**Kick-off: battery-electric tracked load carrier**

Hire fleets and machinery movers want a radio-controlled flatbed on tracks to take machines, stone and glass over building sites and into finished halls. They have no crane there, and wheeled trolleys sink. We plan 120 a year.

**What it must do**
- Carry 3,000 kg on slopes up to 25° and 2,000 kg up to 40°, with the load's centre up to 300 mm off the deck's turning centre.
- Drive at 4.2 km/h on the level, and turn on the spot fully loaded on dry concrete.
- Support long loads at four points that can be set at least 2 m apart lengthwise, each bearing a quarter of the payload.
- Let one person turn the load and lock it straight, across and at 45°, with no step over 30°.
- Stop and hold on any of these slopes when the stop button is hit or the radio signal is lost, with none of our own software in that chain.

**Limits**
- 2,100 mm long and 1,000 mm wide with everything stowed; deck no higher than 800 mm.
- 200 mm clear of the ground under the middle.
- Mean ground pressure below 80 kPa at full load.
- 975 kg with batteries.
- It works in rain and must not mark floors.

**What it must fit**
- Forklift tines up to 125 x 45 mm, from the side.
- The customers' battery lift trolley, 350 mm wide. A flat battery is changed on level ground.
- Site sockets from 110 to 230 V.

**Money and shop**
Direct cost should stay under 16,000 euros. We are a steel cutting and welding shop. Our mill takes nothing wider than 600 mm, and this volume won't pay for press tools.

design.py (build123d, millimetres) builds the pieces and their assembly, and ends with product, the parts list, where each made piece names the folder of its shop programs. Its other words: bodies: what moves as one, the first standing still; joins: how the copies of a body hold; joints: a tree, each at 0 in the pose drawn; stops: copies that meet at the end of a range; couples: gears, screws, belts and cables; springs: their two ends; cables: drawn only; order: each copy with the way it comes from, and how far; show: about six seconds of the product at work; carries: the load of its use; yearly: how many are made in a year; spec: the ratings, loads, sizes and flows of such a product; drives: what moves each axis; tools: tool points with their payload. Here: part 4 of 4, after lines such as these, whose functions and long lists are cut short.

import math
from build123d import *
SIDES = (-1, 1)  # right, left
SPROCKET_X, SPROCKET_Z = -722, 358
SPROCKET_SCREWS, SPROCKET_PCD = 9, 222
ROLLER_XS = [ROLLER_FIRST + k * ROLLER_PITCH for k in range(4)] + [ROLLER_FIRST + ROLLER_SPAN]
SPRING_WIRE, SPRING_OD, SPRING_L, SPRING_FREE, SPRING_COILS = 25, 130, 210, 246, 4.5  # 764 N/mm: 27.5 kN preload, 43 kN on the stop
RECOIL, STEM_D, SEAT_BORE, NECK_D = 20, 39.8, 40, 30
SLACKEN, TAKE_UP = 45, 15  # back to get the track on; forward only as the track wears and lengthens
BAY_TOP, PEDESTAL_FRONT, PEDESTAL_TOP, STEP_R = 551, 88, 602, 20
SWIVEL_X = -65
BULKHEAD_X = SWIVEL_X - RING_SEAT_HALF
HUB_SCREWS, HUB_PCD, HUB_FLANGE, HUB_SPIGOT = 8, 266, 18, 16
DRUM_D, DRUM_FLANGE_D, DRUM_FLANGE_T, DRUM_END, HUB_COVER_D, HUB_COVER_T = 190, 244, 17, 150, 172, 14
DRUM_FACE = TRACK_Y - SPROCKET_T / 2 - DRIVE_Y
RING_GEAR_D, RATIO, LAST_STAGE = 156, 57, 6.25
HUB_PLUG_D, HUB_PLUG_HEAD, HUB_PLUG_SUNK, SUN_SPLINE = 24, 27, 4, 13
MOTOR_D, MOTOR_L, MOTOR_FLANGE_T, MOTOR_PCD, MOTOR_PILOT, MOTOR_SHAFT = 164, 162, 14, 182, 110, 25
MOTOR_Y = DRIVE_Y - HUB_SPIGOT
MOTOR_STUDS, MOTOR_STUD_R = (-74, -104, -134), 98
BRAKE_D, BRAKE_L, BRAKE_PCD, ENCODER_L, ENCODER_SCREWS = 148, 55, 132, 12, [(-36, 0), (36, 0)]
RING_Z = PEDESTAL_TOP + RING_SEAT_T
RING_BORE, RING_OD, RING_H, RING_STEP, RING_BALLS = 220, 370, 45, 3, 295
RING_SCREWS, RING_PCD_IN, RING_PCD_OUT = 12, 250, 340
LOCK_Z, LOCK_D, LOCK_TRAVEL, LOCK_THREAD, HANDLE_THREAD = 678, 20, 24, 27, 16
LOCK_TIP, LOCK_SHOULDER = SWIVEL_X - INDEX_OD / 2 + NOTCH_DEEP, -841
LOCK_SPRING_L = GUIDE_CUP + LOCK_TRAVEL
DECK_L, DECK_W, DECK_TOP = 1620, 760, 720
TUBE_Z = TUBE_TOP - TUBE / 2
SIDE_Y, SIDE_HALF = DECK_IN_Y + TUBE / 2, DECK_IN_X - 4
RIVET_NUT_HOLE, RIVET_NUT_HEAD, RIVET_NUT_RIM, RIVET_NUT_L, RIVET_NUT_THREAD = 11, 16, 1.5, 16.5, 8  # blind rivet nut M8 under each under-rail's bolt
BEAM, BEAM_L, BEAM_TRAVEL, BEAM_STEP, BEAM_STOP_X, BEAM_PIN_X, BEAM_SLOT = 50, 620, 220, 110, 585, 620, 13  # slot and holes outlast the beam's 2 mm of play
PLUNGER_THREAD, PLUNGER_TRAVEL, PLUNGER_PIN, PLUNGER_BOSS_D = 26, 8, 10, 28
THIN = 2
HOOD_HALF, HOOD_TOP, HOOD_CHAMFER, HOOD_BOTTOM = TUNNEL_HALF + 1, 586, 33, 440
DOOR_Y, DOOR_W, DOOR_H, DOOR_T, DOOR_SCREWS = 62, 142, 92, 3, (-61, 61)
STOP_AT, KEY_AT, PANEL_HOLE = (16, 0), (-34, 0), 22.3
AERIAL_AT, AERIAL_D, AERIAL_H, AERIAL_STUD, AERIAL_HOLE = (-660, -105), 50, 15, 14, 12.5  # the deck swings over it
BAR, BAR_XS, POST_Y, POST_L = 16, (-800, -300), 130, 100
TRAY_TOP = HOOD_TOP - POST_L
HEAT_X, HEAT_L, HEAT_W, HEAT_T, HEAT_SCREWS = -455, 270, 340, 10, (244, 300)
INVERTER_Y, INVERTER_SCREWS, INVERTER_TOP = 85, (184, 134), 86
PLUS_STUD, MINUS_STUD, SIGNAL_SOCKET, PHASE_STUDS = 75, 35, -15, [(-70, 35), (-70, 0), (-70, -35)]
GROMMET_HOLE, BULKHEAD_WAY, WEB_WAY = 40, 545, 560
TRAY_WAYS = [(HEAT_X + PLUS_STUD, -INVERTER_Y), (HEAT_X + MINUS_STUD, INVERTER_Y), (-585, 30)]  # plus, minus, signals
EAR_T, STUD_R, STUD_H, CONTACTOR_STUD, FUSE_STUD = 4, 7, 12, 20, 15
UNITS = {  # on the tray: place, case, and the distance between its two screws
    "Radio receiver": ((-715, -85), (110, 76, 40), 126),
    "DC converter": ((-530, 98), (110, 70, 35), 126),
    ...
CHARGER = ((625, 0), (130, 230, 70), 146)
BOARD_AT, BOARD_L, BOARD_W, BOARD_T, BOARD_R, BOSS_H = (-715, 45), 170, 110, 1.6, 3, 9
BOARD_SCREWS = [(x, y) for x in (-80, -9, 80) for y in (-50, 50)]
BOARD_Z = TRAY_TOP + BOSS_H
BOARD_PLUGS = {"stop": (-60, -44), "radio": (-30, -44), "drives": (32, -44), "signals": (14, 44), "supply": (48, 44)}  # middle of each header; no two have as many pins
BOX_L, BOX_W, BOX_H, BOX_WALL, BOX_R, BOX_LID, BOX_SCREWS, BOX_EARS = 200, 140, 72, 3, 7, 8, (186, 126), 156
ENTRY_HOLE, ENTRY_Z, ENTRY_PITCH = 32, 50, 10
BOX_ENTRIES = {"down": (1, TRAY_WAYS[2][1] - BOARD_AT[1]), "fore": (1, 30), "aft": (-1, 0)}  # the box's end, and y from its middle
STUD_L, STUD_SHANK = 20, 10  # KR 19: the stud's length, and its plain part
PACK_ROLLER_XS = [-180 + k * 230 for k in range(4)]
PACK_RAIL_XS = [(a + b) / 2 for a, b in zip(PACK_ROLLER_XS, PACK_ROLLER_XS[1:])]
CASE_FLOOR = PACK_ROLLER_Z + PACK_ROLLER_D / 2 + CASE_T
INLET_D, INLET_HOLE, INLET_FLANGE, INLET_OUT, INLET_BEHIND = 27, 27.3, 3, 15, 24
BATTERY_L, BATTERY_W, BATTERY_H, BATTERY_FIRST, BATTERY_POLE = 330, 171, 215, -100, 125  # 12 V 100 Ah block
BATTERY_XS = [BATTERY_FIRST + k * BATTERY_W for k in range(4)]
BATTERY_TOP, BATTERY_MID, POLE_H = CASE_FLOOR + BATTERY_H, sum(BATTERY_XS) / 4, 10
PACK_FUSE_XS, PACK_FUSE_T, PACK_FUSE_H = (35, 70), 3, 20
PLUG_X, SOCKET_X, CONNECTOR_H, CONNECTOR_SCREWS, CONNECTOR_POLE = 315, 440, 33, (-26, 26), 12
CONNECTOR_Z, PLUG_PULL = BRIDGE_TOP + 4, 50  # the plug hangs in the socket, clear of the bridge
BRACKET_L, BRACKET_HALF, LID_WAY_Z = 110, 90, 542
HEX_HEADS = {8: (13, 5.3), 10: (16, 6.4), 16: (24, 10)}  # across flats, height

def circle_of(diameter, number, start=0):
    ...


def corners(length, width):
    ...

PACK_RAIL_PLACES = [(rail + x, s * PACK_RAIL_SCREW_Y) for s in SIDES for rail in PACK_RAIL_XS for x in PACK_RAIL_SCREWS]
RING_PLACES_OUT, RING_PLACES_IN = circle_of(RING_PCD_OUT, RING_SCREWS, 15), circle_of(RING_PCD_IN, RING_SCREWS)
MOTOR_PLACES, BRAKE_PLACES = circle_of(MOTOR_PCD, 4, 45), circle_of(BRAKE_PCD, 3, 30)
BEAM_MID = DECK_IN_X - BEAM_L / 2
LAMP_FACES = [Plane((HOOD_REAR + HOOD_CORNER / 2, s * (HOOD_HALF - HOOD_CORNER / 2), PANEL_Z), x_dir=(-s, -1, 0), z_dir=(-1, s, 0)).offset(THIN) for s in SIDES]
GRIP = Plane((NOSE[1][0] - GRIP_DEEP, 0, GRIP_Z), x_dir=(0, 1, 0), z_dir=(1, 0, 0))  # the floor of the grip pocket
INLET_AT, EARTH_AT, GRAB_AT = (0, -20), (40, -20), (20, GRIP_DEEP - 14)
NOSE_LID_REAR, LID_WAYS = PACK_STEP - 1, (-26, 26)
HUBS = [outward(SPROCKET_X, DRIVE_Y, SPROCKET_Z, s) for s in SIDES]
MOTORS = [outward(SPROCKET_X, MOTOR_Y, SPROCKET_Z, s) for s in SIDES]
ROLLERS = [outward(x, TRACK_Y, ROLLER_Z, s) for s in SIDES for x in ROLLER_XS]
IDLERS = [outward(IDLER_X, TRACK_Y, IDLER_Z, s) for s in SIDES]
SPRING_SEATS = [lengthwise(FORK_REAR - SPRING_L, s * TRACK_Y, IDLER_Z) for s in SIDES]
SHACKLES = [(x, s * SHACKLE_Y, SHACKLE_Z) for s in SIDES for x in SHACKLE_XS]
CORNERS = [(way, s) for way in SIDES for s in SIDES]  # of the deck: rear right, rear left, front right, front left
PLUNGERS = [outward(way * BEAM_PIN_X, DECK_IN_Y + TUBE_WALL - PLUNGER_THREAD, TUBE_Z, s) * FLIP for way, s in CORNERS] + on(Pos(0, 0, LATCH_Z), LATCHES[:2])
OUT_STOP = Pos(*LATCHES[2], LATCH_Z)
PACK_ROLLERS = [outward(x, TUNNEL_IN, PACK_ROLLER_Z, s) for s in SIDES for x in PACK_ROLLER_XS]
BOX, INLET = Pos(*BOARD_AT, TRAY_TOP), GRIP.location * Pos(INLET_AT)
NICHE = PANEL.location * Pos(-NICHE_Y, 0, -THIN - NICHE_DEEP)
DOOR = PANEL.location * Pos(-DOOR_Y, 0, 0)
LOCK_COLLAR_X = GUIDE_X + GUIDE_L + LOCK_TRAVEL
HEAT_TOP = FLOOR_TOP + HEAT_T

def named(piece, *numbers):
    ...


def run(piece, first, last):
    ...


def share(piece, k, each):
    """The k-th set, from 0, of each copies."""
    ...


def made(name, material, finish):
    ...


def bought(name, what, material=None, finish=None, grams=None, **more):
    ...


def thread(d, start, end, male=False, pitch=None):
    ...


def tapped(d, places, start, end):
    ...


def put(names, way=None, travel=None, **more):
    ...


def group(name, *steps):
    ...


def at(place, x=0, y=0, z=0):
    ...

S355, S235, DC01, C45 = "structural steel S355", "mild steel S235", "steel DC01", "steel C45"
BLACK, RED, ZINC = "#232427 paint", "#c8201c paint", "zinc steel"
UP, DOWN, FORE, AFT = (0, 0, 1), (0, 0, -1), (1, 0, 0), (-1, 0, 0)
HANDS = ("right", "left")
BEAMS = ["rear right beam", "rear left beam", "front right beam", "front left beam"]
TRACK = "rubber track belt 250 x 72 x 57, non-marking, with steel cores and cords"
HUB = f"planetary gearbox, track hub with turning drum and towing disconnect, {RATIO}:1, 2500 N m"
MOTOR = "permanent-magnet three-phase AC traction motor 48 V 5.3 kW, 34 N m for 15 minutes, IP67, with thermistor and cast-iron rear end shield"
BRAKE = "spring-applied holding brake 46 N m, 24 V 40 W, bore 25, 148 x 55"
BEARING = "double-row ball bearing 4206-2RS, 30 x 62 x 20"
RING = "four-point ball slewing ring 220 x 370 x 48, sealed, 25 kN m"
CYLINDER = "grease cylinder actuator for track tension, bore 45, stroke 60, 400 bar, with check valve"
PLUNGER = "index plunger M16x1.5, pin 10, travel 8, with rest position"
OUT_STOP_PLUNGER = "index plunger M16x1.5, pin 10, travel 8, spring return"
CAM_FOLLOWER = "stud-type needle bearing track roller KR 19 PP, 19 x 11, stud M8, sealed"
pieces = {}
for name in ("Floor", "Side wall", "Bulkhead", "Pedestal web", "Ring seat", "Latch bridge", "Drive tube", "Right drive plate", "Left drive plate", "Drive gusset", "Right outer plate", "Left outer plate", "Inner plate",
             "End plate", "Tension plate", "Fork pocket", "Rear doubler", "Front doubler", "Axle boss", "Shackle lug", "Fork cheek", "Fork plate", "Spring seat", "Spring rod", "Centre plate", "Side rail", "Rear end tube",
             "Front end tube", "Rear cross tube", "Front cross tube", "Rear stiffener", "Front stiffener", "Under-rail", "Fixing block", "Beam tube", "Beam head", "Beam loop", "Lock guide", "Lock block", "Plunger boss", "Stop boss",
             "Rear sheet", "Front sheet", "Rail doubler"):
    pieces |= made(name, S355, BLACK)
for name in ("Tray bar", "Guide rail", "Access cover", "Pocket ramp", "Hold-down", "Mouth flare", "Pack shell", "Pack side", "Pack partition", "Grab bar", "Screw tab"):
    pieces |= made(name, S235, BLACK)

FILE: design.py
for entry in (
        made("Roller", C45, BLACK), made("Roller axle", "alloy steel 42CrMo4", ZINC), made("Axle washer", "alloy steel 42CrMo4", ZINC), made("Roller spacer", S355, "steel"), made("Idler", "ductile iron", BLACK), made("Idler axle", "alloy steel 42CrMo4", ZINC),
        made("Axle cap", C45, ZINC), made("Idler spacer", S355, "steel"), made("Seal collar", "stainless steel 420", "stainless steel"), made("Sprocket", "wear steel 450 HB", BLACK),
        made("Recoil spring", "spring steel", BLACK), made("Track slide", "HDPE", "black plastic"), made("Index ring", S355, ZINC), made("Deck hub", S355, ZINC),
        made("Lock rod", "alloy steel 42CrMo4", ZINC), made("Lock spring", "stainless steel 304", "stainless steel"), made("Rear pad", "rubber EPDM", "#38393b plastic"), made("Front pad", "rubber EPDM", "#38393b plastic"),
        made("Heat plate", "aluminium 6061-T6", "aluminium"), made("Tray", DC01, ZINC), made("Control board", "FR4", "green plastic"), made("Hood", DC01, RED), made("Switch niche", DC01, RED), made("Splash plate", DC01, RED),
        made("Service door", "ABS", "black plastic"), made("Pack rail", "HDPE", "white plastic"), made("Grip pocket", DC01, BLACK), made("Battery clamp", S235, ZINC), made("Pack lid", DC01, BLACK),
        *(made(name, "foam", "black rubber") for name in ("Battery liner", "End pad", "Clamp pad")),
        made("Nose lid", DC01, RED), made("Pack catch", S235, BLACK), made("Pack stop", S235, BLACK), made("Socket bracket", S235, BLACK),
        bought("Track", TRACK, "rubber", "#a3a5a6 plastic", 75000),
        bought("Bearing inner ring", BEARING, "bearing steel", "ground steel", 100), bought("Bearing outer ring", BEARING, "bearing steel", "ground steel", 190),
        bought("Circlip", "bore circlip DIN 472 62 x 2, groove 65 x 2.15", "spring steel", "blackened spring steel", 12),
        bought("Lip seal", "rotary shaft seal 40 x 62 x 7, type AS, nbr", "rubber", "black rubber", 27),
        bought("Slide sleeve", "aluminium round spacer M6 x 20, plain, outside 12", "aluminium", "aluminium", 4), bought("Slide washer", "large or penny washer ISO7093 M6, 18 x 1.6, zinc steel", "steel", ZINC, 3),
        bought("Shackle bow", "bow shackle 10 mm, 1 t", "steel", ZINC, 150, threads=[thread(12, (-14, 0, 0), (-26, 0, 0))]),
        bought("Shackle pin", "collared shackle pin M12", "steel", ZINC, 60, threads=[thread(12, (0, 0, -38), (0, 0, -52), True)]),
        bought("Tension barrel", CYLINDER, "steel", ZINC, 1500), bought("Tension ram", CYLINDER, "steel", "chrome", 900),
        bought("Hub spindle", HUB, "ductile iron", BLACK, 12000, threads=tapped(8, MOTOR_PLACES, -HUB_SPIGOT, 20 - HUB_SPIGOT)),
        bought("Hub drum", HUB, "steel", BLACK, 9500, threads=tapped(12, circle_of(SPROCKET_PCD, SPROCKET_SCREWS), DRUM_FACE, DRUM_FACE - DRUM_FLANGE_T)),
        bought("Hub cover", HUB, "cast iron", BLACK, 1500, threads=[thread(HUB_PLUG_D, (0, 0, HUB_COVER_T - HUB_PLUG_SUNK), (0, 0, 0), pitch=1.5)]),
        bought("Hub plug", HUB, "steel", BLACK, 50, threads=[thread(HUB_PLUG_D, (0, 0, HUB_COVER_T - HUB_PLUG_SUNK), (0, 0, 0), True, 1.5)]),
        bought("Hub first stage", HUB, "steel", "ground steel", 1700), bought("Hub coupling", HUB, "steel", "ground steel", 270), bought("Hub sun shaft", HUB, "steel", "ground steel", 230),
        bought("Hub bearing inner ring", HUB, "bearing steel", "ground steel", 400), bought("Hub bearing outer ring", HUB, "bearing steel", "ground steel", 450),
        bought("Hub face seal", HUB, "cast iron", "blackened steel", 400),
        bought("Motor housing", MOTOR, "aluminium", "aluminium", 3440), bought("Motor end shield", MOTOR, "cast iron", "steel", 2030, threads=tapped(6, BRAKE_PLACES, 0, 12)),
        bought("Motor stator", MOTOR, "copper", "copper", 9000), bought("Motor rotor", MOTOR, "steel", "ground steel", 5700),
        bought("Motor bearing inner ring", MOTOR, "bearing steel", "ground steel", 40), bought("Motor bearing outer ring", MOTOR, "bearing steel", "ground steel", 90),
        bought("Shaft key", "key DIN 6885 form A, 8 x 7 x 20", "steel", "steel", 8),
        bought("Brake body", BRAKE, "steel", ZINC, 3785, threads=tapped(4, ENCODER_SCREWS, -BRAKE_L, 10 - BRAKE_L)), bought("Brake disc", BRAKE, "steel", "blackened steel", 415),
        bought("Encoder", "absolute sine-cosine encoder, 5 V, IP67", "PA6", "black plastic", 80),
        bought("Slewing outer ring", RING, "bearing steel", "blackened steel", 11500),
        bought("Slewing inner ring", RING, "bearing steel", "blackened steel", 10500, threads=tapped(12, RING_PLACES_IN, RING_H + RING_STEP, RING_STEP)),
        bought("Set collar", "set collar DIN 705 A 20", "steel", ZINC, 52, threads=[thread(6, (16, 0, 7), (LOCK_D / 2, 0, 7))]),
        bought("T-handle", "T-handle 80 mm with M12 bush", "PA6", "black plastic", 45, threads=[thread(12, (0, 0, 0), (0, 0, -HANDLE_THREAD - 2))]),
        bought("Plunger body", PLUNGER, "steel", ZINC, 38, threads=[thread(16, (0, 0, -1), (0, 0, -PLUNGER_THREAD), True, 1.5)]), bought("Plunger pin", PLUNGER, "steel", "black plastic", 38),
        bought("Out-stop body", OUT_STOP_PLUNGER, "steel", ZINC, 38, threads=[thread(16, (0, 0, -1), (0, 0, -PLUNGER_THREAD), True, 1.5)]), bought("Out-stop pin", OUT_STOP_PLUNGER, "steel", "black plastic", 38),
        bought("Roller stud", CAM_FOLLOWER, "bearing steel", "ground steel", 15, threads=[thread(8, (0, 0, STUD_SHANK), (0, 0, STUD_L), True)]), bought("Pack roller", CAM_FOLLOWER, "bearing steel", "ground steel", 17),
        bought("Roller washer", "thick washer DIN 7349 M8, 8.4 x 21 x 4, zinc steel", "steel", ZINC, 9),
        bought("Pack buffer", "rubber foot with stud 30 x 15, M8 x 20", "rubber", "black rubber", 25, threads=[thread(8, (0, 0, 0), (0, 0, -20), True)]),
        bought("Inverter", "AC motor controller 48 to 80 V, link to 110 V, 350 A peak, CAN, with precharge from its 48 V key input, IP65", "aluminium", "dark grey plastic", 2400),
        bought("Radio receiver", "radio receiver 24 V, CAN, with 6 A safety relay", "PA6", "yellow plastic", 450), bought("DC converter", "DC converter 48 V to 24 V, 200 W, IP67", "aluminium", "aluminium", 500),
        bought("Aerial", "low-profile aerial 868 MHz, 50 x 15, stud M12, IP67, with coaxial lead", "ABS", "black plastic", 60, threads=[thread(12, (0, 0, 0), (0, 0, -AERIAL_STUD), True)]),
        bought("Control box", "enclosure 200 x 140 x 80, IP66, with three 32 mm holes", "PC", "grey plastic", 330, threads=tapped(3, BOARD_SCREWS, BOSS_H, BOSS_H - 6) + tapped(4, corners(*BOX_SCREWS), BOX_H, BOX_H - 11)),
        bought("Box lid", "clear lid with gasket for the enclosure 200 x 140, IP66", "PC", "clear", 120),
        bought("Cable entry", "membrane grommet for a 32 mm hole, four cables to 6.5 mm, IP66", "rubber", "black rubber", 9, flexible=True),
        bought("Side seal", "EPDM lip sealing strip, 2 thick, self-adhesive", "rubber", "black rubber", 55), bought("Front seal", "EPDM angled lip sealing strip, 2 thick, self-adhesive", "rubber", "black rubber", 18),
        bought("Tilt sensor", "two-axis inclinometer 24 V, CAN", "PA6", "black plastic", 90), bought("Horn", "horn 24 V 12 W", "ABS", "black plastic", 120),
        bought("Main contactor", "sealed DC contactor 48 V 300 A, coil 24 V 12 W", "PA6", "black plastic", 650), bought("Control fuse", "fuse 10 A 80 V in its sealed holder", "PA6", "grey plastic", 50),
        bought("Pack fuse", "battery terminal fuse holder with two fuses, 300 A and 30 A, 80 V", "copper", "grey plastic", 150),
        bought("Charger", "battery charger 48 V 13 A, 750 W, fused input 110 to 230 V, IP65, with drive interlock contact", "aluminium", "aluminium", 3000),
        bought("Charging inlet", "round mains inlet 250 V 12 A, three poles, IP68, for a 27 mm hole, with potted leads", "PA6", "black plastic", 25,
               threads=[thread(INLET_D, (0, 0, 0), (0, 0, -14), True, 1.5), thread(INLET_D, (0, 0, INLET_FLANGE), (0, 0, INLET_OUT), True, 1.5)]),
        bought("Inlet cap", "sealing cap M27 x 1.5 with gasket, IP68", "PA6", "black plastic", 8, threads=[thread(INLET_D, (0, 0, INLET_FLANGE + 1), (0, 0, INLET_OUT), pitch=1.5)]),
        bought("Inlet nut", "panel nut M27 x 1.5", "PA6", "black plastic", 3, threads=[thread(INLET_D, (0, 0, 0), (0, 0, 6), pitch=1.5)]),
        bought("Under-rail nut", "blind rivet nut M8, flat head, sheet 0.5-3, steel", "steel", ZINC, 7, threads=[thread(8, (0, 0, RIVET_NUT_THREAD - RIVET_NUT_L), (0, 0, -RIVET_NUT_L))]),
        bought("Earth nut", "serrated flange nut M5, class 8, zinc plated, DIN 6923", "steel", ZINC, 2, threads=[thread(5, (0, 0, 0), (0, 0, 5))]),
        bought("Battery", "AGM lead battery 12 V 100 Ah, 330 x 171 x 215", "ABS", "grey plastic", 30000, threads=tapped(8, [(0, s * BATTERY_POLE) for s in SIDES], BATTERY_H + POLE_H, BATTERY_H + POLE_H - 14)),
        bought("Pack plug", "battery connector 350 A with two pilot contacts, plug half with handle", "PC", "black plastic", 380), bought("Pack socket", "battery connector 350 A with two pilot contacts, socket half", "PC", "black plastic", 300),
        bought("Lamp", "amber LED marker lamp 24 V 3 W", "PC", "#ffa51e plastic", 45),
        bought("Stop button", "emergency stop mushroom head for a 22 mm hole, latching", "PA6", "red plastic", 28, threads=[thread(22, (0, 0, -0.5), (0, 0, -13), True, 1.5)]),
        bought("Key switch", "on-off key head for a 22 mm hole", "zinc", "chrome", 36, threads=[thread(22, (0, 0, -0.5), (0, 0, -13), True, 1.5)]),
        bought("Contact block", "contact block 1 NC + 1 NO, 10 A, with fixing ring M22", "PA6", "grey plastic", 32, threads=[thread(22, (0, 0, -THIN), (0, 0, -13.5), pitch=1.5)]),
        bought("Grommet", "rubber grommet for a 40 mm hole, 40 x 32, 2 mm panel", "rubber", "black rubber", 7, flexible=True),
        bought("Bulkhead grommet", "rubber grommet for a 40 mm hole, 40 x 32, 6 mm panel", "rubber", "black rubber", 9, flexible=True),
        bought("Hood post", "male-female hexagon standoff M6 x 100 + 12, 13 across flats, steel", "steel", ZINC, 110, threads=[thread(6, (0, 0, 0), (0, 0, -12), True), thread(6, (0, 0, POST_L), (0, 0, POST_L - 12))]),
        bought("Door knob", "thumb screw M5 x 10 with 20 mm knob", "steel", "black plastic", 8, threads=[thread(5, (0, 0, 0), (0, 0, -10), True)]),
        bought("Lid knob", "thumb screw M6 x 8 with 30 mm knob and 15 mm boss", "steel", "black plastic", 14, threads=[thread(6, (0, 0, 0), (0, 0, -8), True)]),
        *(bought(name, what, finish=ZINC) for name, what in {
            "Axle bolt": "ISO4017 M16x35", "Terminal bolt": "ISO4017 M8x12", "Stop bolt": "ISO4017 M10x16", "Under-rail bolt": "ISO4017 M8x20",
            "Plunger nut": "ISO4035 M16x1.5", "Handle nut": "ISO4035 M12", "Aerial nut": "ISO4035 M12", "Roller nut": "ISO4032 M8",
            "Hub screw": "ISO4762 M12x35", "Sprocket screw": "ISO4762 M12x40", "Ring screw": "ISO4762 M12x80", "Motor screw": "ISO4762 M8x30", "Slide screw": "ISO4762 M6x30",
            "Barrel screw": "ISO4762 M8x30", "Brake screw": "ISO4762 M6x65", "Connector screw": "ISO4762 M6x40", "Inverter screw": "ISO4762 M6x16", "Clamp screw": "ISO4762 M6x12",
            "Deck screw": "ISO10642 M12x80", "Cap screw": "ISO10642 M12x35", "Rail screw": "ISO10642 M6x25", "Cover screw": "ISO7380 M6x8", "Lid screw": "ISO7380 M6x10", "Unit screw": "ISO7380 M5x10",
            "Lamp screw": "ISO7380 M4x16", "Encoder screw": "ISO7380 M4x12", "Board screw": "ISO7380 M3x6", "Box screw": "ISO7380 M4x16", "Ram set screw": "ISO4026 M6x12", "Collar screw": "ISO4026 M6x8",
            "Clinch nut": "CLINCH M5", "Lamp nut": "CLINCH M4", "Pack nut": "CLINCH M6", "Post nut": "CLINCH M6", "Earth stud": "STUD M5x12"}.items())):
    pieces |= entry

# All screws but the knobs, terminal bolts and plungers go in with medium threadlocker, which the joins don't list
bodies, joints, joins, stops, springs, couples, drives, order = {"chassis": ["Floor-1"]}, [], [], [], [], [], [], []


def joint(name, kind, parent, members, where, axis, **more):
    bodies[name] = members
    joints.append({"name": name, "type": kind, "on": parent, "moves": name, "at": list(where), "axis": list(axis), **more})


def weld(first, *others):
    joins.extend([first, other, "weld"] for other in others)  # MAG fillet welds


def wheel_unit(k, wheel, spacer, s):
    """Fills wheel k, from 0, with its bearings on the bench; gives what turns with it, and what stays with its axle."""
    faces = [(2 * k + 1, (0, s, 0)), (2 * k + 2, (0, -s, 0))]
    steps = [put(wheel)]
    for n, way in faces:
        steps += [put([f"Bearing inner ring-{n}", f"Bearing outer ring-{n}"], way, 50), put(f"Circlip-{n}", way, 30), put(f"Lip seal-{n}", way, 25), put(f"Seal collar-{n}", way, 40)]
        steps += [put(spacer, (0, -s, 0), 150)] * (n % 2)
        joins.extend([[f"Bearing outer ring-{n}", wheel, "press"], [f"Lip seal-{n}", wheel, "press"], [f"Circlip-{n}", wheel, "snap"]])
    order.append(group(wheel.lower(), *steps))
    return ([wheel, *share("Bearing outer ring", k, 2), *share("Circlip", k, 2), *share("Lip seal", k, 2)], [spacer, *share("Bearing inner ring", k, 2), *share("Seal collar", k, 2)])


# ---- The welded chassis
weld("Floor-1", "Side wall-1", "Side wall-2", "Bulkhead-1")
for n in (1, 2):
    weld(f"Side wall-{n}", "Bulkhead-1", "Pedestal web-1", "Ring seat-1", "Latch bridge-1", "Tray bar-1", "Tray bar-2", f"Hold-down-{n}", f"Mouth flare-{n}")
weld("Ring seat-1", "Bulkhead-1", "Pedestal web-1")
weld("Latch bridge-1", "Pedestal web-1")
order += [put("Floor-1"), put(named("Side wall", 1, 2), UP, 420), put(["Bulkhead-1", *named("Tray bar", 1, 2), *named("Hold-down", 1, 2)], UP, 420), put("Pedestal web-1", UP, 100),
          put("Latch bridge-1", UP, 100), put(named("Mouth flare", 1, 2), FORE, 20), put("Ring seat-1", UP, 60)]  # the tunnel then goes to the mill, where its seat is faced
for k, s in enumerate(SIDES):
    n, out, inward = k + 1, (0, s, 0), (0, -s, 0)
    outer, drive_plate, inner, wall = f"{HANDS[k].title()} outer plate-1", f"{HANDS[k].title()} drive plate-1", f"Inner plate-{n}", f"Side wall-{n}"
    rails, pockets, ramps = share("Guide rail", k, 4), share("Fork pocket", k, 2), share("Pocket ramp", k, 2)
    trim = [f"Rear doubler-{n}", f"Front doubler-{n}", *share("Axle boss", k, 3), *share("Shackle lug", k, 2)]
    weld(outer, inner, wall, f"End plate-{n}", f"Tension plate-{n}", f"Drive gusset-{n}", *rails[:2], *pockets, *trim)
    weld(inner, f"End plate-{n}", f"Tension plate-{n}", *rails[2:], *pockets)
    weld(wall, f"Drive tube-{n}", f"Drive gusset-{n}", *pockets)
    weld(drive_plate, f"Drive tube-{n}", f"End plate-{n}", f"Drive gusset-{n}")
    for pocket, ramp in zip(pockets, ramps):
        weld(pocket, ramp)
    order += [group(f"{HANDS[k]} inner side", put(inner), put(rails[2:], out, 40)),
              group(f"{HANDS[k]} frame", put(outer), put([*rails[:2], f"End plate-{n}", f"Tension plate-{n}"], inward, 260), put(f"@{HANDS[k]} inner side", inward, 260), put(pockets, out, 260),
                    put(ramps, out, 260), put(trim, out, 40)),
              group(f"{HANDS[k]} drive mount", put(drive_plate), put(f"Drive tube-{n}", inward, 20)),  # faced and bored as one, before it joins the chassis
              put(f"@{HANDS[k]} frame", out, 80), put(f"Drive gusset-{n}", UP, 100), put(f"@{HANDS[k]} drive mount", AFT, 360)]

# ---- Running gear and drives, side by side
for k, s in enumerate(SIDES):
    n, hand, out, inward = k + 1, HANDS[k], (0, s, 0), (0, -s, 0)
    axis = at(HUBS[k])
    joint(f"{hand} track", "hinge", "chassis", [f"Hub drum-{n}", f"Hub cover-{n}", f"Hub plug-{n}", f"Sprocket-{n}", *share("Hub bearing outer ring", k, 2), *share("Sprocket screw", k, SPROCKET_SCREWS)], axis, (0, 1, 0))
    joint(f"{hand} carrier", "hinge", "chassis", [f"Hub first stage-{n}"], axis, (0, 1, 0))
    joint(f"{hand} rotor", "hinge", "chassis", [f"Motor rotor-{n}", f"Hub coupling-{n}", f"Hub sun shaft-{n}", f"Brake disc-{n}", *share("Shaft key", k, 2), *share("Motor bearing inner ring", k, 2)], axis, (0, 1, 0))
    couples += [{"follows": f"{hand} rotor", "drive": f"{hand} track", "ratio": -RATIO, "between": [f"Hub sun shaft-{n}", f"Hub cover-{n}"], "unit": True},
                {"follows": f"{hand} carrier", "drive": f"{hand} track", "ratio": -LAST_STAGE, "between": [f"Hub first stage-{n}", f"Hub drum-{n}"], "unit": True},
                {"follows": f"{hand} idler", "drive": f"{hand} track", "between": [f"Idler-{n}", f"Sprocket-{n}"], "belt": f"Track-{n}"}]
    # 34 N m x 57 x 0.93 rated, 48 N m peak; 15 teeth x 72 mm at 389 degrees a second are 4.2 km/h
    drives.append({"joint": f"{hand} track", "by": [f"Motor stator-{n}", f"Motor rotor-{n}"], "rated": 1800, "peak": 2500, "speed": 389, "brake": True})
    motor = [f"Motor {part}-{n}" for part in ("housing", "end shield", "stator", "rotor")] + share("Motor bearing inner ring", k, 2) + share("Motor bearing outer ring", k, 2)
    order.append(group(f"{hand} motor", put(motor), put(share("Shaft key", k, 2), UP, 110)))
    order += [group(f"{hand} drive",
                    put([f"Hub {part}-{n}" for part in ("spindle", "drum", "cover", "plug", "first stage", "coupling", "sun shaft", "face seal")] + share("Hub bearing inner ring", k, 2) + share("Hub bearing outer ring", k, 2)),
                    put(f"@{hand} motor", inward, 60), put(share("Motor screw", k, 4), inward, 40),
                    put([f"Brake body-{n}", f"Brake disc-{n}"], inward, 80), put(share("Brake screw", k, 3), inward, 80), put(f"Encoder-{n}", inward, 20), put(share("Encoder screw", k, 2), inward, 20)),
              put(f"@{hand} drive", out, 300), put(share("Hub screw", k, HUB_SCREWS), out, 50), put(f"Sprocket-{n}", out, 130), put(share("Sprocket screw", k, SPROCKET_SCREWS), out, 50)]

    turning, fixed = wheel_unit(len(ROLLERS) + k, f"Idler-{n}", f"Idler spacer-{n}", s)
    cheeks, caps, screws = (share(piece, k, 2) for piece in ("Fork cheek", "Axle cap", "Cap screw"))
    weld(f"Fork plate-{n}", *cheeks)
    weld(f"Spring rod-{n}", f"Spring seat-{n}")
    washer, bolt = (f"Axle {part}-{len(ROLLERS) + n}" for part in ("washer", "bolt"))
    joint(f"{hand} tensioner", "slide", "chassis", [f"{piece}-{n}" for piece in ("Tension ram", "Spring seat", "Spring rod", "Ram set screw")] + [washer, bolt],
          at(SPRING_SEATS[k]), FORE, range=[-SLACKEN, TAKE_UP], holds_by=[f"Tension barrel-{n}", f"Tension ram-{n}"])  # held by grease behind the check valve
    joint(f"{hand} recoil", "slide", f"{hand} tensioner", [f"Fork plate-{n}", f"Idler axle-{n}", *cheeks, *caps, *screws, *fixed], at(IDLERS[k]), FORE, range=[-RECOIL, 0])
    joint(f"{hand} idler", "hinge", f"{hand} recoil", turning, at(IDLERS[k]), (0, 1, 0))
    springs.append({"copy": f"Recoil spring-{n}", "from": [f"{hand} tensioner", at(SPRING_SEATS[k])], "to": [f"{hand} recoil", at(SPRING_SEATS[k], z=SPRING_L)]})
    stops += [{"joint": f"{hand} recoil", "at": end, "between": [f"Fork plate-{n}", copy]} for end, copy in ((-RECOIL, f"Spring rod-{n}"), (0, washer))]
    stops += [{"joint": f"{hand} tensioner", "at": end, "between": [f"Tension ram-{n}", f"Tension barrel-{n}"]} for end in (-SLACKEN, TAKE_UP)]
    order += [group(f"{hand} spring rod", put(f"Spring rod-{n}"), put(f"Spring seat-{n}", FORE, 240)),
              group(f"{hand} fork", put(f"Fork plate-{n}"), put(cheeks, AFT, 260), put(f"Recoil spring-{n}", AFT, 40), put(f"@{hand} spring rod", AFT, 245),
                    put(washer, FORE, 240), put(bolt, FORE, 260),  # a press holds the spring 36 mm short meanwhile
                    put(f"@idler-{n}", FORE, 200), put(f"Idler axle-{n}", out, 200),
                    *[put(copy, way, 45) for pair, way in zip(zip(caps, screws), (out, inward)) for copy in pair]),
              put([f"Tension barrel-{n}", f"Tension ram-{n}"], FORE, 660), put(share("Barrel screw", k, 2), FORE, 40), put(f"@{hand} fork", FORE, 515), put(f"Ram set screw-{n}", DOWN, 30)]

    for j in range(k * len(ROLLER_XS), (k + 1) * len(ROLLER_XS)):
        roller = f"{hand} roller {j % len(ROLLER_XS) + 1}"
        joint(roller, "hinge", "chassis", wheel_unit(j, f"Roller-{j + 1}", f"Roller spacer-{j + 1}", s)[0], at(ROLLERS[j]), (0, 1, 0))
        couples.append({"follows": roller, "drive": f"{hand} track", "between": [f"Roller-{j + 1}", f"Sprocket-{n}"], "belt": f"Track-{n}"})
        order.append(put(f"@roller-{j + 1}", DOWN, 130))
    order += [put(share("Roller axle", k, 5), inward, 230), put(share("Axle washer", k, 5), out, 10), put(share("Axle bolt", k, 5), out, 40),
              put(f"Track slide-{n}", UP, 30), *[put(share(f"Slide {part}", k, 2), UP, 90) for part in ("sleeve", "washer", "screw")],
              put(f"Track-{n}", in_place="wound"),  # endless: it is levered on from the side with the idler drawn back
              put(f"Access cover-{n}", out, 10), put(share("Cover screw", k, 2), out, 20), put(share("Shackle bow", k, 2), out, 40), put(share("Shackle pin", k, 2), FORE, 60)]
for k, place in enumerate(SHACKLES):
    joint(f"shackle {k + 1}", "hinge", "chassis", [f"Shackle bow-{k + 1}", f"Shackle pin-{k + 1}"], place, FORE, slack=True)

# ---- Electrics and hood
weld("Hood-1", "Switch niche-1", "Splash plate-1")
tray_nuts, door_nuts, lamp_nuts = named("Post nut", 1, 2) + run("Clinch nut", 1, 14), named("Clinch nut", 17, 18), run("Lamp nut", 1, 4)
joins += [[nut, "Tray-1", "press"] for nut in tray_nuts] + [[nut, "Hood-1", "press"] for nut in door_nuts + lamp_nuts]
joins += [[grommet_, "Tray-1", "snap"] for grommet_ in run("Grommet", 1, 3)] + [["Bulkhead grommet-1", "Bulkhead-1", "snap"], ["Bulkhead grommet-2", "Pedestal web-1", "snap"]]
joins += [[entry, "Control box-1", "snap"] for entry in run("Cable entry", 1, 3)] + [[f"Side seal-{n}", f"Side wall-{n}", "glue"] for n in (1, 2)] + [["Front seal-1", "Bulkhead-1", "glue"]]
order += [put(named("Bulkhead grommet", 1, 2), FORE, 20), put("Heat plate-1", UP, 400), put(named("Inverter", 1, 2), UP, 400), put(run("Inverter screw", 1, 12), UP, 30),
          group("control box", put("Control box-1"), put("Control board-1", UP, 80), put(run("Board screw", 1, 6), UP, 80), put(named("Cable entry", 1, 2), FORE, 15), put("Cable entry-3", AFT, 15),
                put("Box lid-1", UP, 15), put(run("Box screw", 1, 4), UP, 25)),
          group("tray", put("Tray-1"), put(tray_nuts, DOWN, 20), put(run("Grommet", 1, 3), UP, 20), put([f"{unit}-1" for unit in UNITS], UP, 30), put("@control box", UP, 30), put(run("Unit screw", 1, 14), UP, 20)),
          put("@tray", UP, 130), put(run("Hood post", 1, 6), UP, 30), put(named("Side seal", 1, 2), UP, 80), put("Front seal-1", UP, 50),
          group("hood", put("Hood-1"), put(door_nuts, FORE, 10), *[put(share("Lamp nut", k, 2), (1, -s, 0), 10) for k, s in enumerate(SIDES)], put(["Switch niche-1", "Splash plate-1"], FORE, 60),
                put(["Stop button-1", "Key switch-1", "Service door-1"], AFT, 70), put(named("Contact block", 1, 2), FORE, 30),
                put("Aerial-1", UP, 20), put("Aerial nut-1", DOWN, 20), put(["Door knob-1", "Unit screw-17"], AFT, 20), *[put(name, (-1, s, 0), 30) for k, s in enumerate(SIDES) for name in (f"Lamp-{k + 1}", share("Lamp screw", k, 2))]),
          put("@hood", UP, 180), put(run("Lid screw", 1, 6), UP, 20)]

# ---- Battery pack
tabs, terminals = run("Screw tab", 1, 8), run("Terminal bolt", 1, 8)
sides, partitions, liners, end_pads, catches = (named(piece, 1, 2) for piece in ("Pack side", "Pack partition", "Battery liner", "End pad", "Pack catch"))
charger_nuts, knob_nuts, socket_nuts = named("Clinch nut", 15, 16), named("Pack nut", 1, 2), named("Pack nut", 3, 4)
weld("Pack shell-1", *sides, *partitions)
for k in range(2):
    weld(sides[k], *partitions, *tabs[k:6:2])
    weld(partitions[k], tabs[6 + k])
    joins += [[liners[k], sides[k], "glue"], [end_pads[k], partitions[k], "glue"],
              [charger_nuts[k], "Pack shell-1", "press"], [knob_nuts[k], sides[k], "press"], [socket_nuts[k], "Socket bracket-1", "press"], [f"Grommet-{4 + k}", "Nose lid-1", "snap"]]
weld("Grip pocket-1", "Pack shell-1", "Grab bar-1")
weld("Pack lid-1", *catches, "Pack stop-1", "Socket bracket-1")
joins += [["Earth stud-1", "Grip pocket-1", "press"], ["Clamp pad-1", "Battery clamp-1", "glue"]]

for k, place in enumerate(PACK_ROLLERS):
    n, s = k + 1, SIDES[k // len(PACK_ROLLER_XS)]
    joint(f"pack roller {n}", "hinge", "chassis", [f"Pack roller-{n}"], at(place), (0, 1, 0))
    order += [put([f"Roller stud-{n}", f"Pack roller-{n}"], (0, -s, 0), 30), put(f"Roller washer-{n}", (0, s, 0), 14), put(f"Roller nut-{n}", (0, s, 0), 14)]
order += [*[put(share("Pack rail", k, len(PACK_RAIL_XS)), (0, -s, 0), 50) for k, s in enumerate(SIDES)], put(run("Rail screw", 1, len(PACK_RAIL_PLACES)), UP, 30), put(named("Pack buffer", 1, 2), FORE, 30),
          group("grip", put("Grip pocket-1"), put("Earth stud-1", FORE, 20), put("Grab bar-1", FORE, 40)),
          group("socket bracket", put("Socket bracket-1"), put(socket_nuts, DOWN, 30)),
          group("pack lid", put("Pack lid-1"), put(catches + ["Pack stop-1"], UP, 30), put("@socket bracket", UP, 30), put("Pack socket-1", UP, 20), put(named("Connector screw", 1, 2), UP, 50)),
          group("battery clamp", put("Battery clamp-1"), put("Clamp pad-1", DOWN, 10)),
          group("pack", put("Pack shell-1"), put(charger_nuts, DOWN, 10), put("@grip", (0, 1, 0), 260),
                *[step for side, nut, s in zip(sides, knob_nuts, SIDES) for step in (put(side, (0, s, 0), 20), put(nut, (0, -s, 0), 10))],
                put(partitions, UP, 340), put(tabs, UP, 140), put("Charging inlet-1", FORE, 90), put(["Inlet nut-1", "Earth nut-1"], AFT, 30), put("Inlet cap-1", FORE, 60), put(liners + end_pads, UP, 300),
                *[put(name, UP, 360) for name in (*run("Battery", 1, 4), "Charger-1")], put("@battery clamp", UP, 130), put("Pack fuse-1", UP, 60),
                put(named("Clamp screw", 1, 2) + named("Unit screw", 15, 16) + terminals, UP, 30),
                put("@pack lid", UP, 100), put(run("Lid screw", 7, 10), UP, 20), put("Nose lid-1", UP, 110), put(named("Grommet", 4, 5), AFT, 12), put(named("Lid screw", 11, 12), UP, 20),
                *[put(f"Lid knob-{k + 1}", (0, s, 0), 20) for k, s in enumerate(SIDES)]),
          put("@pack", FORE, 1100), put(run("Plunger nut", 1, 3), UP, 20), *[put([f"Plunger body-{n}", f"Plunger pin-{n}"], UP, 50) for n in (5, 6)],
          put(["Out-stop body-1", "Out-stop pin-1"], UP, 50), put("Pack plug-1", AFT, PLUG_PULL)]
PACK_LATCHES = [f"{hand} pack latch" for hand in HANDS]  # rated 1200 N each; on 40 degrees the pack pulls with 1050 N, on them or on the buffers
for n, latch in enumerate(PACK_LATCHES, 5):
    joint(latch, "slide", "chassis", [f"Plunger pin-{n}"], at(PLUNGERS[n - 1]), UP, range=[0, PLUNGER_TRAVEL], holds_by=[f"Plunger body-{n}", f"Plunger pin-{n}"])  # by its own spring and rest notch
joint("out-stop", "slide", "chassis", ["Out-stop pin-1"], at(OUT_STOP), UP, range=[0, PLUNGER_TRAVEL], holds_by=["Out-stop body-1", "Out-stop pin-1"])  # by its own spring
# The pack is changed on level ground. At the out-stop, a lift trolley 350 wide is run in between the tracks and raised to 250 mm under it
joint("pack", "slide", "chassis",
      [f"{piece}-1" for piece in ("Pack shell", "Grip pocket", "Grab bar", "Charging inlet", "Inlet cap", "Inlet nut", "Earth stud", "Earth nut", "Battery clamp", "Clamp pad", "Pack fuse", "Charger",
                                  "Pack lid", "Pack stop", "Nose lid", "Socket bracket", "Pack socket")]
      + tabs + sides + partitions + liners + end_pads + catches + charger_nuts + knob_nuts + socket_nuts + terminals + run("Battery", 1, 4)
      + named("Clamp screw", 1, 2) + named("Unit screw", 15, 16) + run("Lid screw", 7, 12) + named("Grommet", 4, 5) + named("Lid knob", 1, 2) + named("Connector screw", 1, 2),
      (PACK_RAIL_XS[1], 0, CASE_FLOOR), FORE, range=[0, 860], comes_out=True, after={"plug": PLUG_PULL, **dict.fromkeys(PACK_LATCHES + ["out-stop"], PLUNGER_TRAVEL)}, holds_by=["Plunger pin-5", "Pack catch-1"])
stops.append({"joint": "pack", "at": 0, "between": ["Pack shell-1", "Pack buffer-1"]})
joint("plug", "slide", "pack", ["Pack plug-1"], (PLUG_X, 0, CONNECTOR_Z + CONNECTOR_H / 2), AFT, range=[0, PLUG_PULL], comes_out=True)

# ---- Deck
crosses, ends, rails, unders = ["Rear cross tube-1", "Front cross tube-1"], ["Rear end tube-1", "Front end tube-1"], named("Side rail", 1, 2), named("Under-rail", 1, 2)
stiffeners, sheets, pads = [named("Rear stiffener", 1, 2), named("Front stiffener", 1, 2)], ["Rear sheet-1", "Front sheet-1"], ["Rear pad-1", "Front pad-1"]
weld("Centre plate-1", *crosses, *rails)
for k in range(2):
    weld(crosses[k], *rails, *stiffeners[k], *unders)
    weld(ends[k], *stiffeners[k], *unders, *share("Fixing block", k, 2))
    weld(rails[k], *named("Fixing block", k + 1, k + 3), *named("Plunger boss", k + 1, k + 3), *named("Stop boss", k + 1, k + 3), *named("Rail doubler", k + 1, k + 3))
    weld(sheets[k], crosses[k], ends[k], *rails, *stiffeners[k], *share("Fixing block", k, 2))
    joins += [[pads[k], sheets[k], "glue"], [f"Under-rail nut-{k + 1}", unders[k], "crimp"]]
weld(ends[0], "Lock guide-1")
weld("Lock block-1", crosses[0], "Centre plate-1")
frame = ["Centre plate-1", *crosses, *ends, *rails, *unders, *stiffeners[0], *stiffeners[1], *run("Fixing block", 1, 4), "Lock guide-1", "Lock block-1", *sheets]
joint("swivel", "hinge", "chassis", frame + pads + ["Slewing inner ring-1", "Deck hub-1", "Lock spring-1", *run("Deck screw", 1, RING_SCREWS), *named("Under-rail bolt", 1, 2), *named("Under-rail nut", 1, 2),
                                                    *[c for piece in ("Rail doubler", "Stop boss", "Stop bolt", "Plunger body", "Plunger boss") for c in run(piece, 1, 4)]],
      (SWIVEL_X, 0, RING_Z), UP, after={"lock": LOCK_TRAVEL}, holds_by=["Lock rod-1", "Index ring-1"])
joint("lock", "slide", "swivel", ["Lock rod-1", "Set collar-1", "Collar screw-1", "Handle nut-1", "T-handle-1"], (LOCK_SHOULDER, 0, LOCK_Z), AFT, range=[0, LOCK_TRAVEL])
springs.append({"copy": "Lock spring-1", "from": ["swivel", [LOCK_COLLAR_X - LOCK_SPRING_L, 0, LOCK_Z]], "to": ["lock", [LOCK_COLLAR_X, 0, LOCK_Z]]})
stops += [{"joint": "lock", "at": 0, "between": ["Lock rod-1", "Index ring-1"]}, {"joint": "lock", "at": LOCK_TRAVEL, "between": ["Set collar-1", "Lock guide-1"]}]
deck = [put("Centre plate-1"), put(crosses, DOWN, 80), put(rails, DOWN, 80), put(run("Plunger boss", 1, 4) + run("Rail doubler", 1, 4), DOWN, 60),
        *[put(named("Stop boss", k + 1, k + 3), (0, s, 0), 20) for k, s in enumerate(SIDES)], put(stiffeners[0] + stiffeners[1], DOWN, 80), put(ends, DOWN, 80),
        put("Lock guide-1", AFT, 130), put("Lock block-1", DOWN, 60), put(run("Fixing block", 1, 4), UP, 40), put(unders, DOWN, 40), put(sheets, UP, 20), put(pads, UP, 20),
        put("Lock spring-1", path=[[60, 0, 0], [0, 0, -100]]), put("Set collar-1", DOWN, 100), put("Lock rod-1", AFT, 640), put("Collar screw-1", DOWN, 80), put("Handle nut-1", AFT, 30), put("T-handle-1", AFT, 30),
        *[step for k, s in enumerate(SIDES) for step in (put(f"Under-rail nut-{k + 1}", (0, s, 0), 25), put(f"Under-rail bolt-{k + 1}", (0, s, 0), 30))]]
for k, (way, s) in enumerate(CORNERS):
    n, beam = k + 1, BEAMS[k]
    weld(f"Beam head-{n}", f"Beam tube-{n}", f"Beam loop-{n}")
    joint(f"{beam} pin", "slide", "swivel", [f"Plunger pin-{n}"], at(PLUNGERS[k]), (0, -s, 0), range=[0, PLUNGER_TRAVEL], holds_by=[f"Plunger body-{n}", f"Plunger pin-{n}"])  # by its own spring and rest notch
    joint(beam, "slide", "swivel", [f"Beam {part}-{n}" for part in ("tube", "head", "loop")], (way * BEAM_MID, s * SIDE_Y, TUBE_Z), (way, 0, 0), range=[0, BEAM_TRAVEL],
          after={f"{beam} pin": PLUNGER_TRAVEL}, holds_by=[f"Plunger pin-{n}", f"Beam tube-{n}"])
    stops += [{"joint": beam, "at": end, "between": [f"Beam tube-{n}", f"Stop bolt-{n}"]} for end in (0, BEAM_TRAVEL)]
    order.append(group(beam, put(f"Beam head-{n}"), put(f"Beam tube-{n}", (-way, 0, 0), 20), put(f"Beam loop-{n}", DOWN, 20)))
    deck += [put(f"@{beam}", (way, 0, 0), 660), put(f"Stop bolt-{n}", (0, s, 0), 20),
             put([f"Plunger body-{n}", f"Plunger pin-{n}"], path=[[0, -s * 70, 0], [0, 0, -120]])]
order += [put(["Slewing outer ring-1", "Slewing inner ring-1"], UP, 30), put("Index ring-1", UP, 30), put(run("Ring screw", 1, RING_SCREWS), UP, 100), put("Deck hub-1", UP, 40),
          group("deck", *deck), put("@deck", UP, 120), put(run("Deck screw", 1, RING_SCREWS), UP, 100)]


def lead(d, colour, *points, body="chassis"):
    """A cable along straight runs, whose corners are rounded to 3.4 diameters."""
    points = [Vector(p) for p in points]
    ways = [(b - a).normalized() for a, b in zip(points, points[1:])]
    through = [(points[0], ways[0])]
    for corner, before, after in zip(points[1:], ways, ways[1:]):
        back = 3.4 * d * math.tan(math.radians(before.get_angle(after) / 2))
        through += [(corner - before * back, before), (corner + after * back, after)]
    return {"d": d, "finish": f"{colour} plastic", "through": [[body, [round(v, 2) for v in p], [round(v, 4) for v in way]] for p, way in through + [(points[-1], ways[-1])]]}


def arch(start, height, end):
    return start, (*start[:2], height), (*end[:2], height), end


def box_lead(d, colour, plug, along, entry, across, up, reach, *onward):
    """From a header on the board, out through one hole of a cable entry, and on."""
    way, y = BOX_ENTRIES[entry]
    x, y, z = BOARD_AT[0] + way * BOX_L / 2, BOARD_AT[1] + y + across * ENTRY_PITCH / 2, TRAY_TOP + ENTRY_Z + up * ENTRY_PITCH / 2
    start = BOARD_AT[0] + BOARD_PLUGS[plug][0] + along, BOARD_AT[1] + BOARD_PLUGS[plug][1]
    return lead(d, colour, (*start, BOARD_Z + BOARD_T), (*start, z), (x - way * 20, y, z), (x + way * reach, y, z), *onward)


def plug_lead(d, colour, start, bow, through, *onward):
    """From the battery plug, in a slack bow over the bridge, then through web and bulkhead; start and through are y and a height over the middle of plug and grommets."""
    cable = lead(d, colour, (PEDESTAL_FRONT + 5, through[0], WEB_WAY + through[1]), (PEDESTAL_FRONT - 30, through[0], WEB_WAY + through[1]), (BULKHEAD_X + 40, through[0], BULKHEAD_WAY + through[1]), *onward)
    z = CONNECTOR_Z + CONNECTOR_H / 2 + start[1]
    cable["through"][:0] = [["plug", [PLUG_X - 30, start[0], z], list(AFT)], ["chassis", [PEDESTAL_FRONT + 80, bow, z + 6], list(AFT)]]
    return cable


def drop(end, height):
    return (*end[:2], height), end


def terminal(unit, x=0, y=0, down=0):
    place, case, _ = UNITS[unit]
    return place[0] + x, place[1] + y, TRAY_TOP + case[2] + STUD_H - down


def inverter(s, x, y=0, down=0):
    return HEAT_X + x, s * (INVERTER_Y + y), HEAT_TOP + INVERTER_TOP - down


def pole(k, s, x=0, y=0):
    return BATTERY_XS[k] + x, s * BATTERY_POLE + y, BATTERY_TOP + 7


# Rails
#   48 V traction: four 12 V 100 Ah blocks in series, 250 A rated and 350 A for seconds; 300 A fuse on the plus pole, 50 mm2 leads, 350 A connector, main contactor, both inverters.
#     Downhill the controller lowers the speed, so that the blocks take back no more than 30 A and 58.8 V; with a full pack it creeps.
#     The inverters are of the 80 V class, because a stop at full speed leaves the motors' magnets charging the link behind the open contactor.
#   48 V key: from the contactor's battery stud through the 10 A control fuse and the key switch to both inverters' key inputs, 2 A. They charge their capacitors from it;
#     the board closes the contactor only when both report the pack's voltage, and refuses to drive if that voltage won't fall while the contactor should be open.
#   24 V control: 200 W converter behind the control fuse, 8 A; it feeds the control board, and through it the receiver and the tilt sensor.
#   24 V safe: from the control rail through the stop button and the receiver's relay, 4 A; it alone feeds the contactor coil, both brakes and the inverters' enable inputs.
#     Brake and contactor coils discharge into 38 V clamps, so the brakes close within 0.06 s of a stop.
#   5 V logic: regulator on the control board, 0.1 A.
#   Mains: sealed inlet to the charger's fused input, 7.5 A at 110 V; the inlet's earth goes to a stud on the case, and to the charger. The charger gives 13 A through the 30 A fuse.
# Loads and inputs
#   Motors (2): inverter U, V, W, 25 mm2, 125 A rated and 175 A peak.   Encoders and thermistors (2 each): their inverter's signal socket, screened cables.
#   Brakes (2): low-side switches on the board, 1.7 A, 2 x 1 mm2.   Contactor coil, horn (0.5 A each) and lamps (2 x 0.13 A): low-side switches, 2 x 0.75 mm2.
#   Stop button: its contact block to the board's stop header, 2 x 1.5 mm2.   Receiver, tilt sensor: 24 V and CAN from the board.   Inverters: CAN and enable.   Aerial: coaxial lead to the receiver.
#   The key line and the charger's interlock (through the connector's pilot contacts): in series on the converter's enable input, so that it can't drive while it charges.
# Lugs, boots, plugs and cable ties are left off the leads
MAINS, PHASE, CORD, WIRE = 13, 10, 6, 4  # diameters
PACK_RUN, PACK_TURN, PACK_RUN_Y = BATTERY_TOP + 17, 640, 96
CHARGER_TOP = CASE_FLOOR + CHARGER[1][2] + STUD_H
LUG = 5  # under a stud's top
cables = [lead(MAINS, "black", pole(k, s, 9), pole(k + 1, s, -9), body="pack") for k, s in ((0, 1), (1, -1), (2, 1))]
charge_stud, main_stud = ((BATTERY_XS[0] + x, -BATTERY_POLE, BATTERY_TOP + POLE_H + PACK_FUSE_H - 3) for x in PACK_FUSE_XS)
last_bolt, charger_x = (BATTERY_XS[3], -BATTERY_POLE - HEX_HEADS[8][0] / 2, BATTERY_TOP + POLE_H + 3), CHARGER[0][0]
inlet, earth = (at(INLET, x, 0, -INLET_BEHIND) for x in (-4, 4))
stud, pilot, high = at(GRIP.location, *EARTH_AT, -12), (LID_WAYS[1] - 11, LID_WAY_Z), main_stud[2]
cables += [
    lead(MAINS, "black", (main_stud[0] + 3, main_stud[1] + 3, high), (30, -PACK_RUN_Y, high), (150, -PACK_RUN_Y, PACK_RUN), (PACK_TURN, -PACK_RUN_Y, PACK_RUN),
         (PACK_TURN, LID_WAYS[0], LID_WAY_Z), (SOCKET_X + 30, LID_WAYS[0], LID_WAY_Z), body="pack"),
    lead(MAINS, "black", pole(3, -1, 9), (480, -BATTERY_POLE, PACK_RUN), (PACK_TURN + 60, -BATTERY_POLE, PACK_RUN), (PACK_TURN + 60, LID_WAYS[1], LID_WAY_Z), (SOCKET_X + 30, LID_WAYS[1], LID_WAY_Z), body="pack"),
    lead(WIRE, "red", (charger_x - 5, -10, CHARGER_TOP), (charger_x - 5, -10, high), (580, -140, high), (charge_stud[0], -145, high), (charge_stud[0], charge_stud[1] - 4, high), body="pack"),
    lead(WIRE, "black", (charger_x - 8, -2, CHARGER_TOP), (charger_x - 8, -2, high), (560, -155, high - 5), (last_bolt[0], -155, last_bolt[2]), last_bolt, body="pack"),
    lead(WIRE, "grey", (charger_x - 5, 8, CHARGER_TOP), (charger_x - 15, *pilot), (SOCKET_X + 30, *pilot), body="pack"),
    lead(CORD, "black", inlet, (charger_x + 5, inlet[1], inlet[2]), (charger_x + 5, 0, CHARGER_TOP), body="pack"),
    lead(WIRE, "green", earth, (earth[0] - 20, *earth[1:]), (earth[0] - 20, *stud[1:]), stud, body="pack"),
    plug_lead(MAINS, "black", (-CONNECTOR_POLE, 0), -30, (-7, 0), (BULKHEAD_X - 15, -7, BULKHEAD_WAY), terminal("Main contactor", STUD_R, CONTACTOR_STUD, LUG)),
    plug_lead(WIRE, "grey", (0, 11), 0, (0, 11), (BULKHEAD_X - 30, 0, BULKHEAD_WAY + 11), (-360, 30, 581), *drop(terminal("DC converter"), 581)),
    lead(MAINS, "red", terminal("Main contactor", STUD_R, -CONTACTOR_STUD, LUG), (*TRAY_WAYS[0], BULKHEAD_WAY), inverter(-1, PLUS_STUD)),
    plug_lead(MAINS, "black", (CONNECTOR_POLE, 0), 30, (7, 0), (BULKHEAD_X - 30, 7, BULKHEAD_WAY), (*TRAY_WAYS[1], BULKHEAD_WAY), inverter(1, MINUS_STUD)),
    *[lead(MAINS, colour, *[inverter(s, x, -STUD_R, 7) for s in SIDES]) for x, colour in ((PLUS_STUD, "red"), (MINUS_STUD, "black"))],
    lead(WIRE, "red", *arch(terminal("Main contactor", 0, CONTACTOR_STUD), 566, terminal("Control fuse", -FUSE_STUD))),
    lead(WIRE, "red", *arch(terminal("Control fuse", FUSE_STUD), 573, terminal("DC converter", 5, -8))),
    lead(WIRE, "black", inverter(1, MINUS_STUD - STUD_R, down=LUG), inverter(1, MINUS_STUD - 24, down=LUG), inverter(1, MINUS_STUD - 24, down=-60), (TRAY_WAYS[1][0] - 11, TRAY_WAYS[1][1], TRAY_TOP - 30),
         (TRAY_WAYS[1][0] - 11, TRAY_WAYS[1][1], 562), (*terminal("DC converter", 5, 8)[:2], 562), terminal("DC converter", 5, 8)),
    box_lead(CORD, "grey", "supply", 0, "fore", 1, 1, 30, (-570, 88, 560), *drop(terminal("DC converter", -5, 8), 560)),
    box_lead(CORD, "grey", "radio", -5, "aft", -1, 1, 25, (-840, -60, 560), *drop(terminal("Radio receiver"), 560)),
    box_lead(CORD, "grey", "radio", 5, "fore", 1, -1, 25, (-540, 45, 545), *drop(terminal("Tilt sensor"), 545)),
    box_lead(WIRE, "grey", "signals", 4, "fore", -1, 1, 45, (-565, 40, 556), *drop(terminal("Horn"), 556)),
    lead(WIRE, "black", *arch((*AERIAL_AT, HOOD_TOP + THIN - AERIAL_STUD), 550, terminal("Radio receiver", -35, -20, STUD_H)))]
coil, stop = terminal("Main contactor", -32, down=40), at(NICHE, STOP_AT[0], STOP_AT[1] + 12, -47)
key_in, key_out, key_line = (at(NICHE, KEY_AT[0], KEY_AT[1] + y, -47) for y in (12, 0, -12))
cables += [box_lead(WIRE, "grey", "stop", 2, "fore", -1, -1, 50, (-570, -10, coil[2]), (-570, *coil[1:]), coil),
           box_lead(CORD, "yellow", "stop", -2, "aft", -1, -1, 25, (-835, -35, 531), (stop[0] + 32, *stop[1:]), stop),
           lead(WIRE, "red", key_in, *arch((key_in[0] + 16, *key_in[1:]), 572, terminal("Control fuse", FUSE_STUD, -3))),
           lead(WIRE, "grey", key_out, *arch((key_out[0] + 22, *key_out[1:]), 577, terminal("DC converter", -5, -8))),
           lead(1.5, "black", at(DOOR, DOOR_SCREWS[0], -5, DOOR_T + 3), *[at(DOOR, x, y, DOOR_T + 5) for x, y in ((-45, -40), (5, -60), (5, -85), (-22, -85), (-22, -60))], at(DOOR, 10, -DOOR_H / 2, DOOR_T / 2))]  # the knob's lanyard
for hand, s, lamp in zip(HANDS, SIDES, LAMP_FACES):
    x, y = TRAY_WAYS[2]
    reach = x - BOARD_AT[0] - BOX_L / 2
    socket, stud_z = inverter(s, SIGNAL_SOCKET), SPROCKET_Z + MOTOR_STUD_R - 2
    for (u, v), z in zip(PHASE_STUDS, MOTOR_STUDS):
        stud = inverter(s, u, v)
        cables.append(lead(PHASE, "orange", stud, (*stud[:2], stud_z), (SPROCKET_X + 80, s * (MOTOR_Y + z), stud_z), (SPROCKET_X + 4, s * (MOTOR_Y + z), stud_z)))
    encoder, board_end = at(MOTORS[s > 0], 0, 38, -MOTOR_L - BRAKE_L - ENCODER_L / 2), at(MOTORS[s > 0], 0, MOTOR_D / 2 + 5, MOTOR_STUDS[1] - 45)
    cables += [
        box_lead(WIRE, "grey", "signals", 2 * s - 2, "aft", 1, -s, 30 - 5 * s, *[(-860, -100, 541)] * (s < 0), at(lamp.location, z=-32), at(lamp.location)),
        box_lead(CORD, "black", "drives", 6 - 3 * s, "down", s, -1, reach - 5, (x - 5, y + 5 * s, TRAY_TOP - 40), (x - 5, s * 40, SPROCKET_Z), (SPROCKET_X + BRAKE_D / 2, s * 40, SPROCKET_Z)),
        box_lead(CORD, "grey", "drives", -6 - 3 * s, "down", s, 1, reach + 5, (x + 5, y + 5 * s, 400), (socket[0], s * 10, 400), *drop(socket, 400)),
        lead(WIRE, "red", key_line, (key_line[0] + 18, *key_line[1:]), (key_line[0] + 18, key_line[1], 456), (-780, s * 40, 456), (socket[0] - 6, s * 40, 456), *drop((socket[0] - 6, socket[1] + s * 16, socket[2]), 456)),
        lead(CORD, "green", encoder, (*encoder[:2], 446), (socket[0] - 6, encoder[1], 446), (socket[0] - 6, socket[1] - s * 16, 446), (socket[0] - 6, socket[1] - s * 16, socket[2])),
        lead(WIRE, "grey", board_end, (SPROCKET_X, s * 56, board_end[2]), (-600, s * 22, 462), (socket[0] + 6, s * 22, 462), (socket[0] + 6, socket[1] + s * 16, 462), (socket[0] + 6, socket[1] + s * 16, socket[2]))]

PINS = [f"{beam} pin" for beam in BEAMS]
product = {
    "name": "Tracked load carrier, 3000 kg",
    "yearly": 120,
    "pieces": pieces, "bodies": bodies, "joins": joins, "joints": joints, "stops": stops, "springs": springs, "couples": couples, "drives": drives, "cables": cables, "order": order,
    "tools": [{"on": "Centre plate-1", "at": [SWIVEL_X, 0, DECK_TOP], "payload_kg": 3000}],
    "carries": [{"on": ["Centre plate-1", *pads], "newtons": 29400}],
    "show": [{"move": {"right track": 360, "left track": 360}, "seconds": 1.2, "steady": True}, {"move": {"right track": 540, "left track": 180}, "seconds": 0.8},
             {"move": {"lock": LOCK_TRAVEL, **dict.fromkeys(PINS, PLUNGER_TRAVEL)}, "seconds": 0.4}, {"move": {"swivel": 90, **dict.fromkeys(BEAMS, BEAM_TRAVEL)}, "seconds": 1.6},
             {"move": {"lock": 0, **dict.fromkeys(PINS, 0)}, "seconds": 0.4}, {"move": {"right track": 900, "left track": 540}, "seconds": 1.2, "steady": True}],
    "spec": {"size": [1860, 890, 720], "grams": 975000, "volts": 48, "watts": 10600,
             "loads": [{"joint": "right track", "newton_metres": 2500}, {"on": "Roller-3", "newtons": 20000, "way": list(UP)}]},  # peak torque; cresting an edge
}
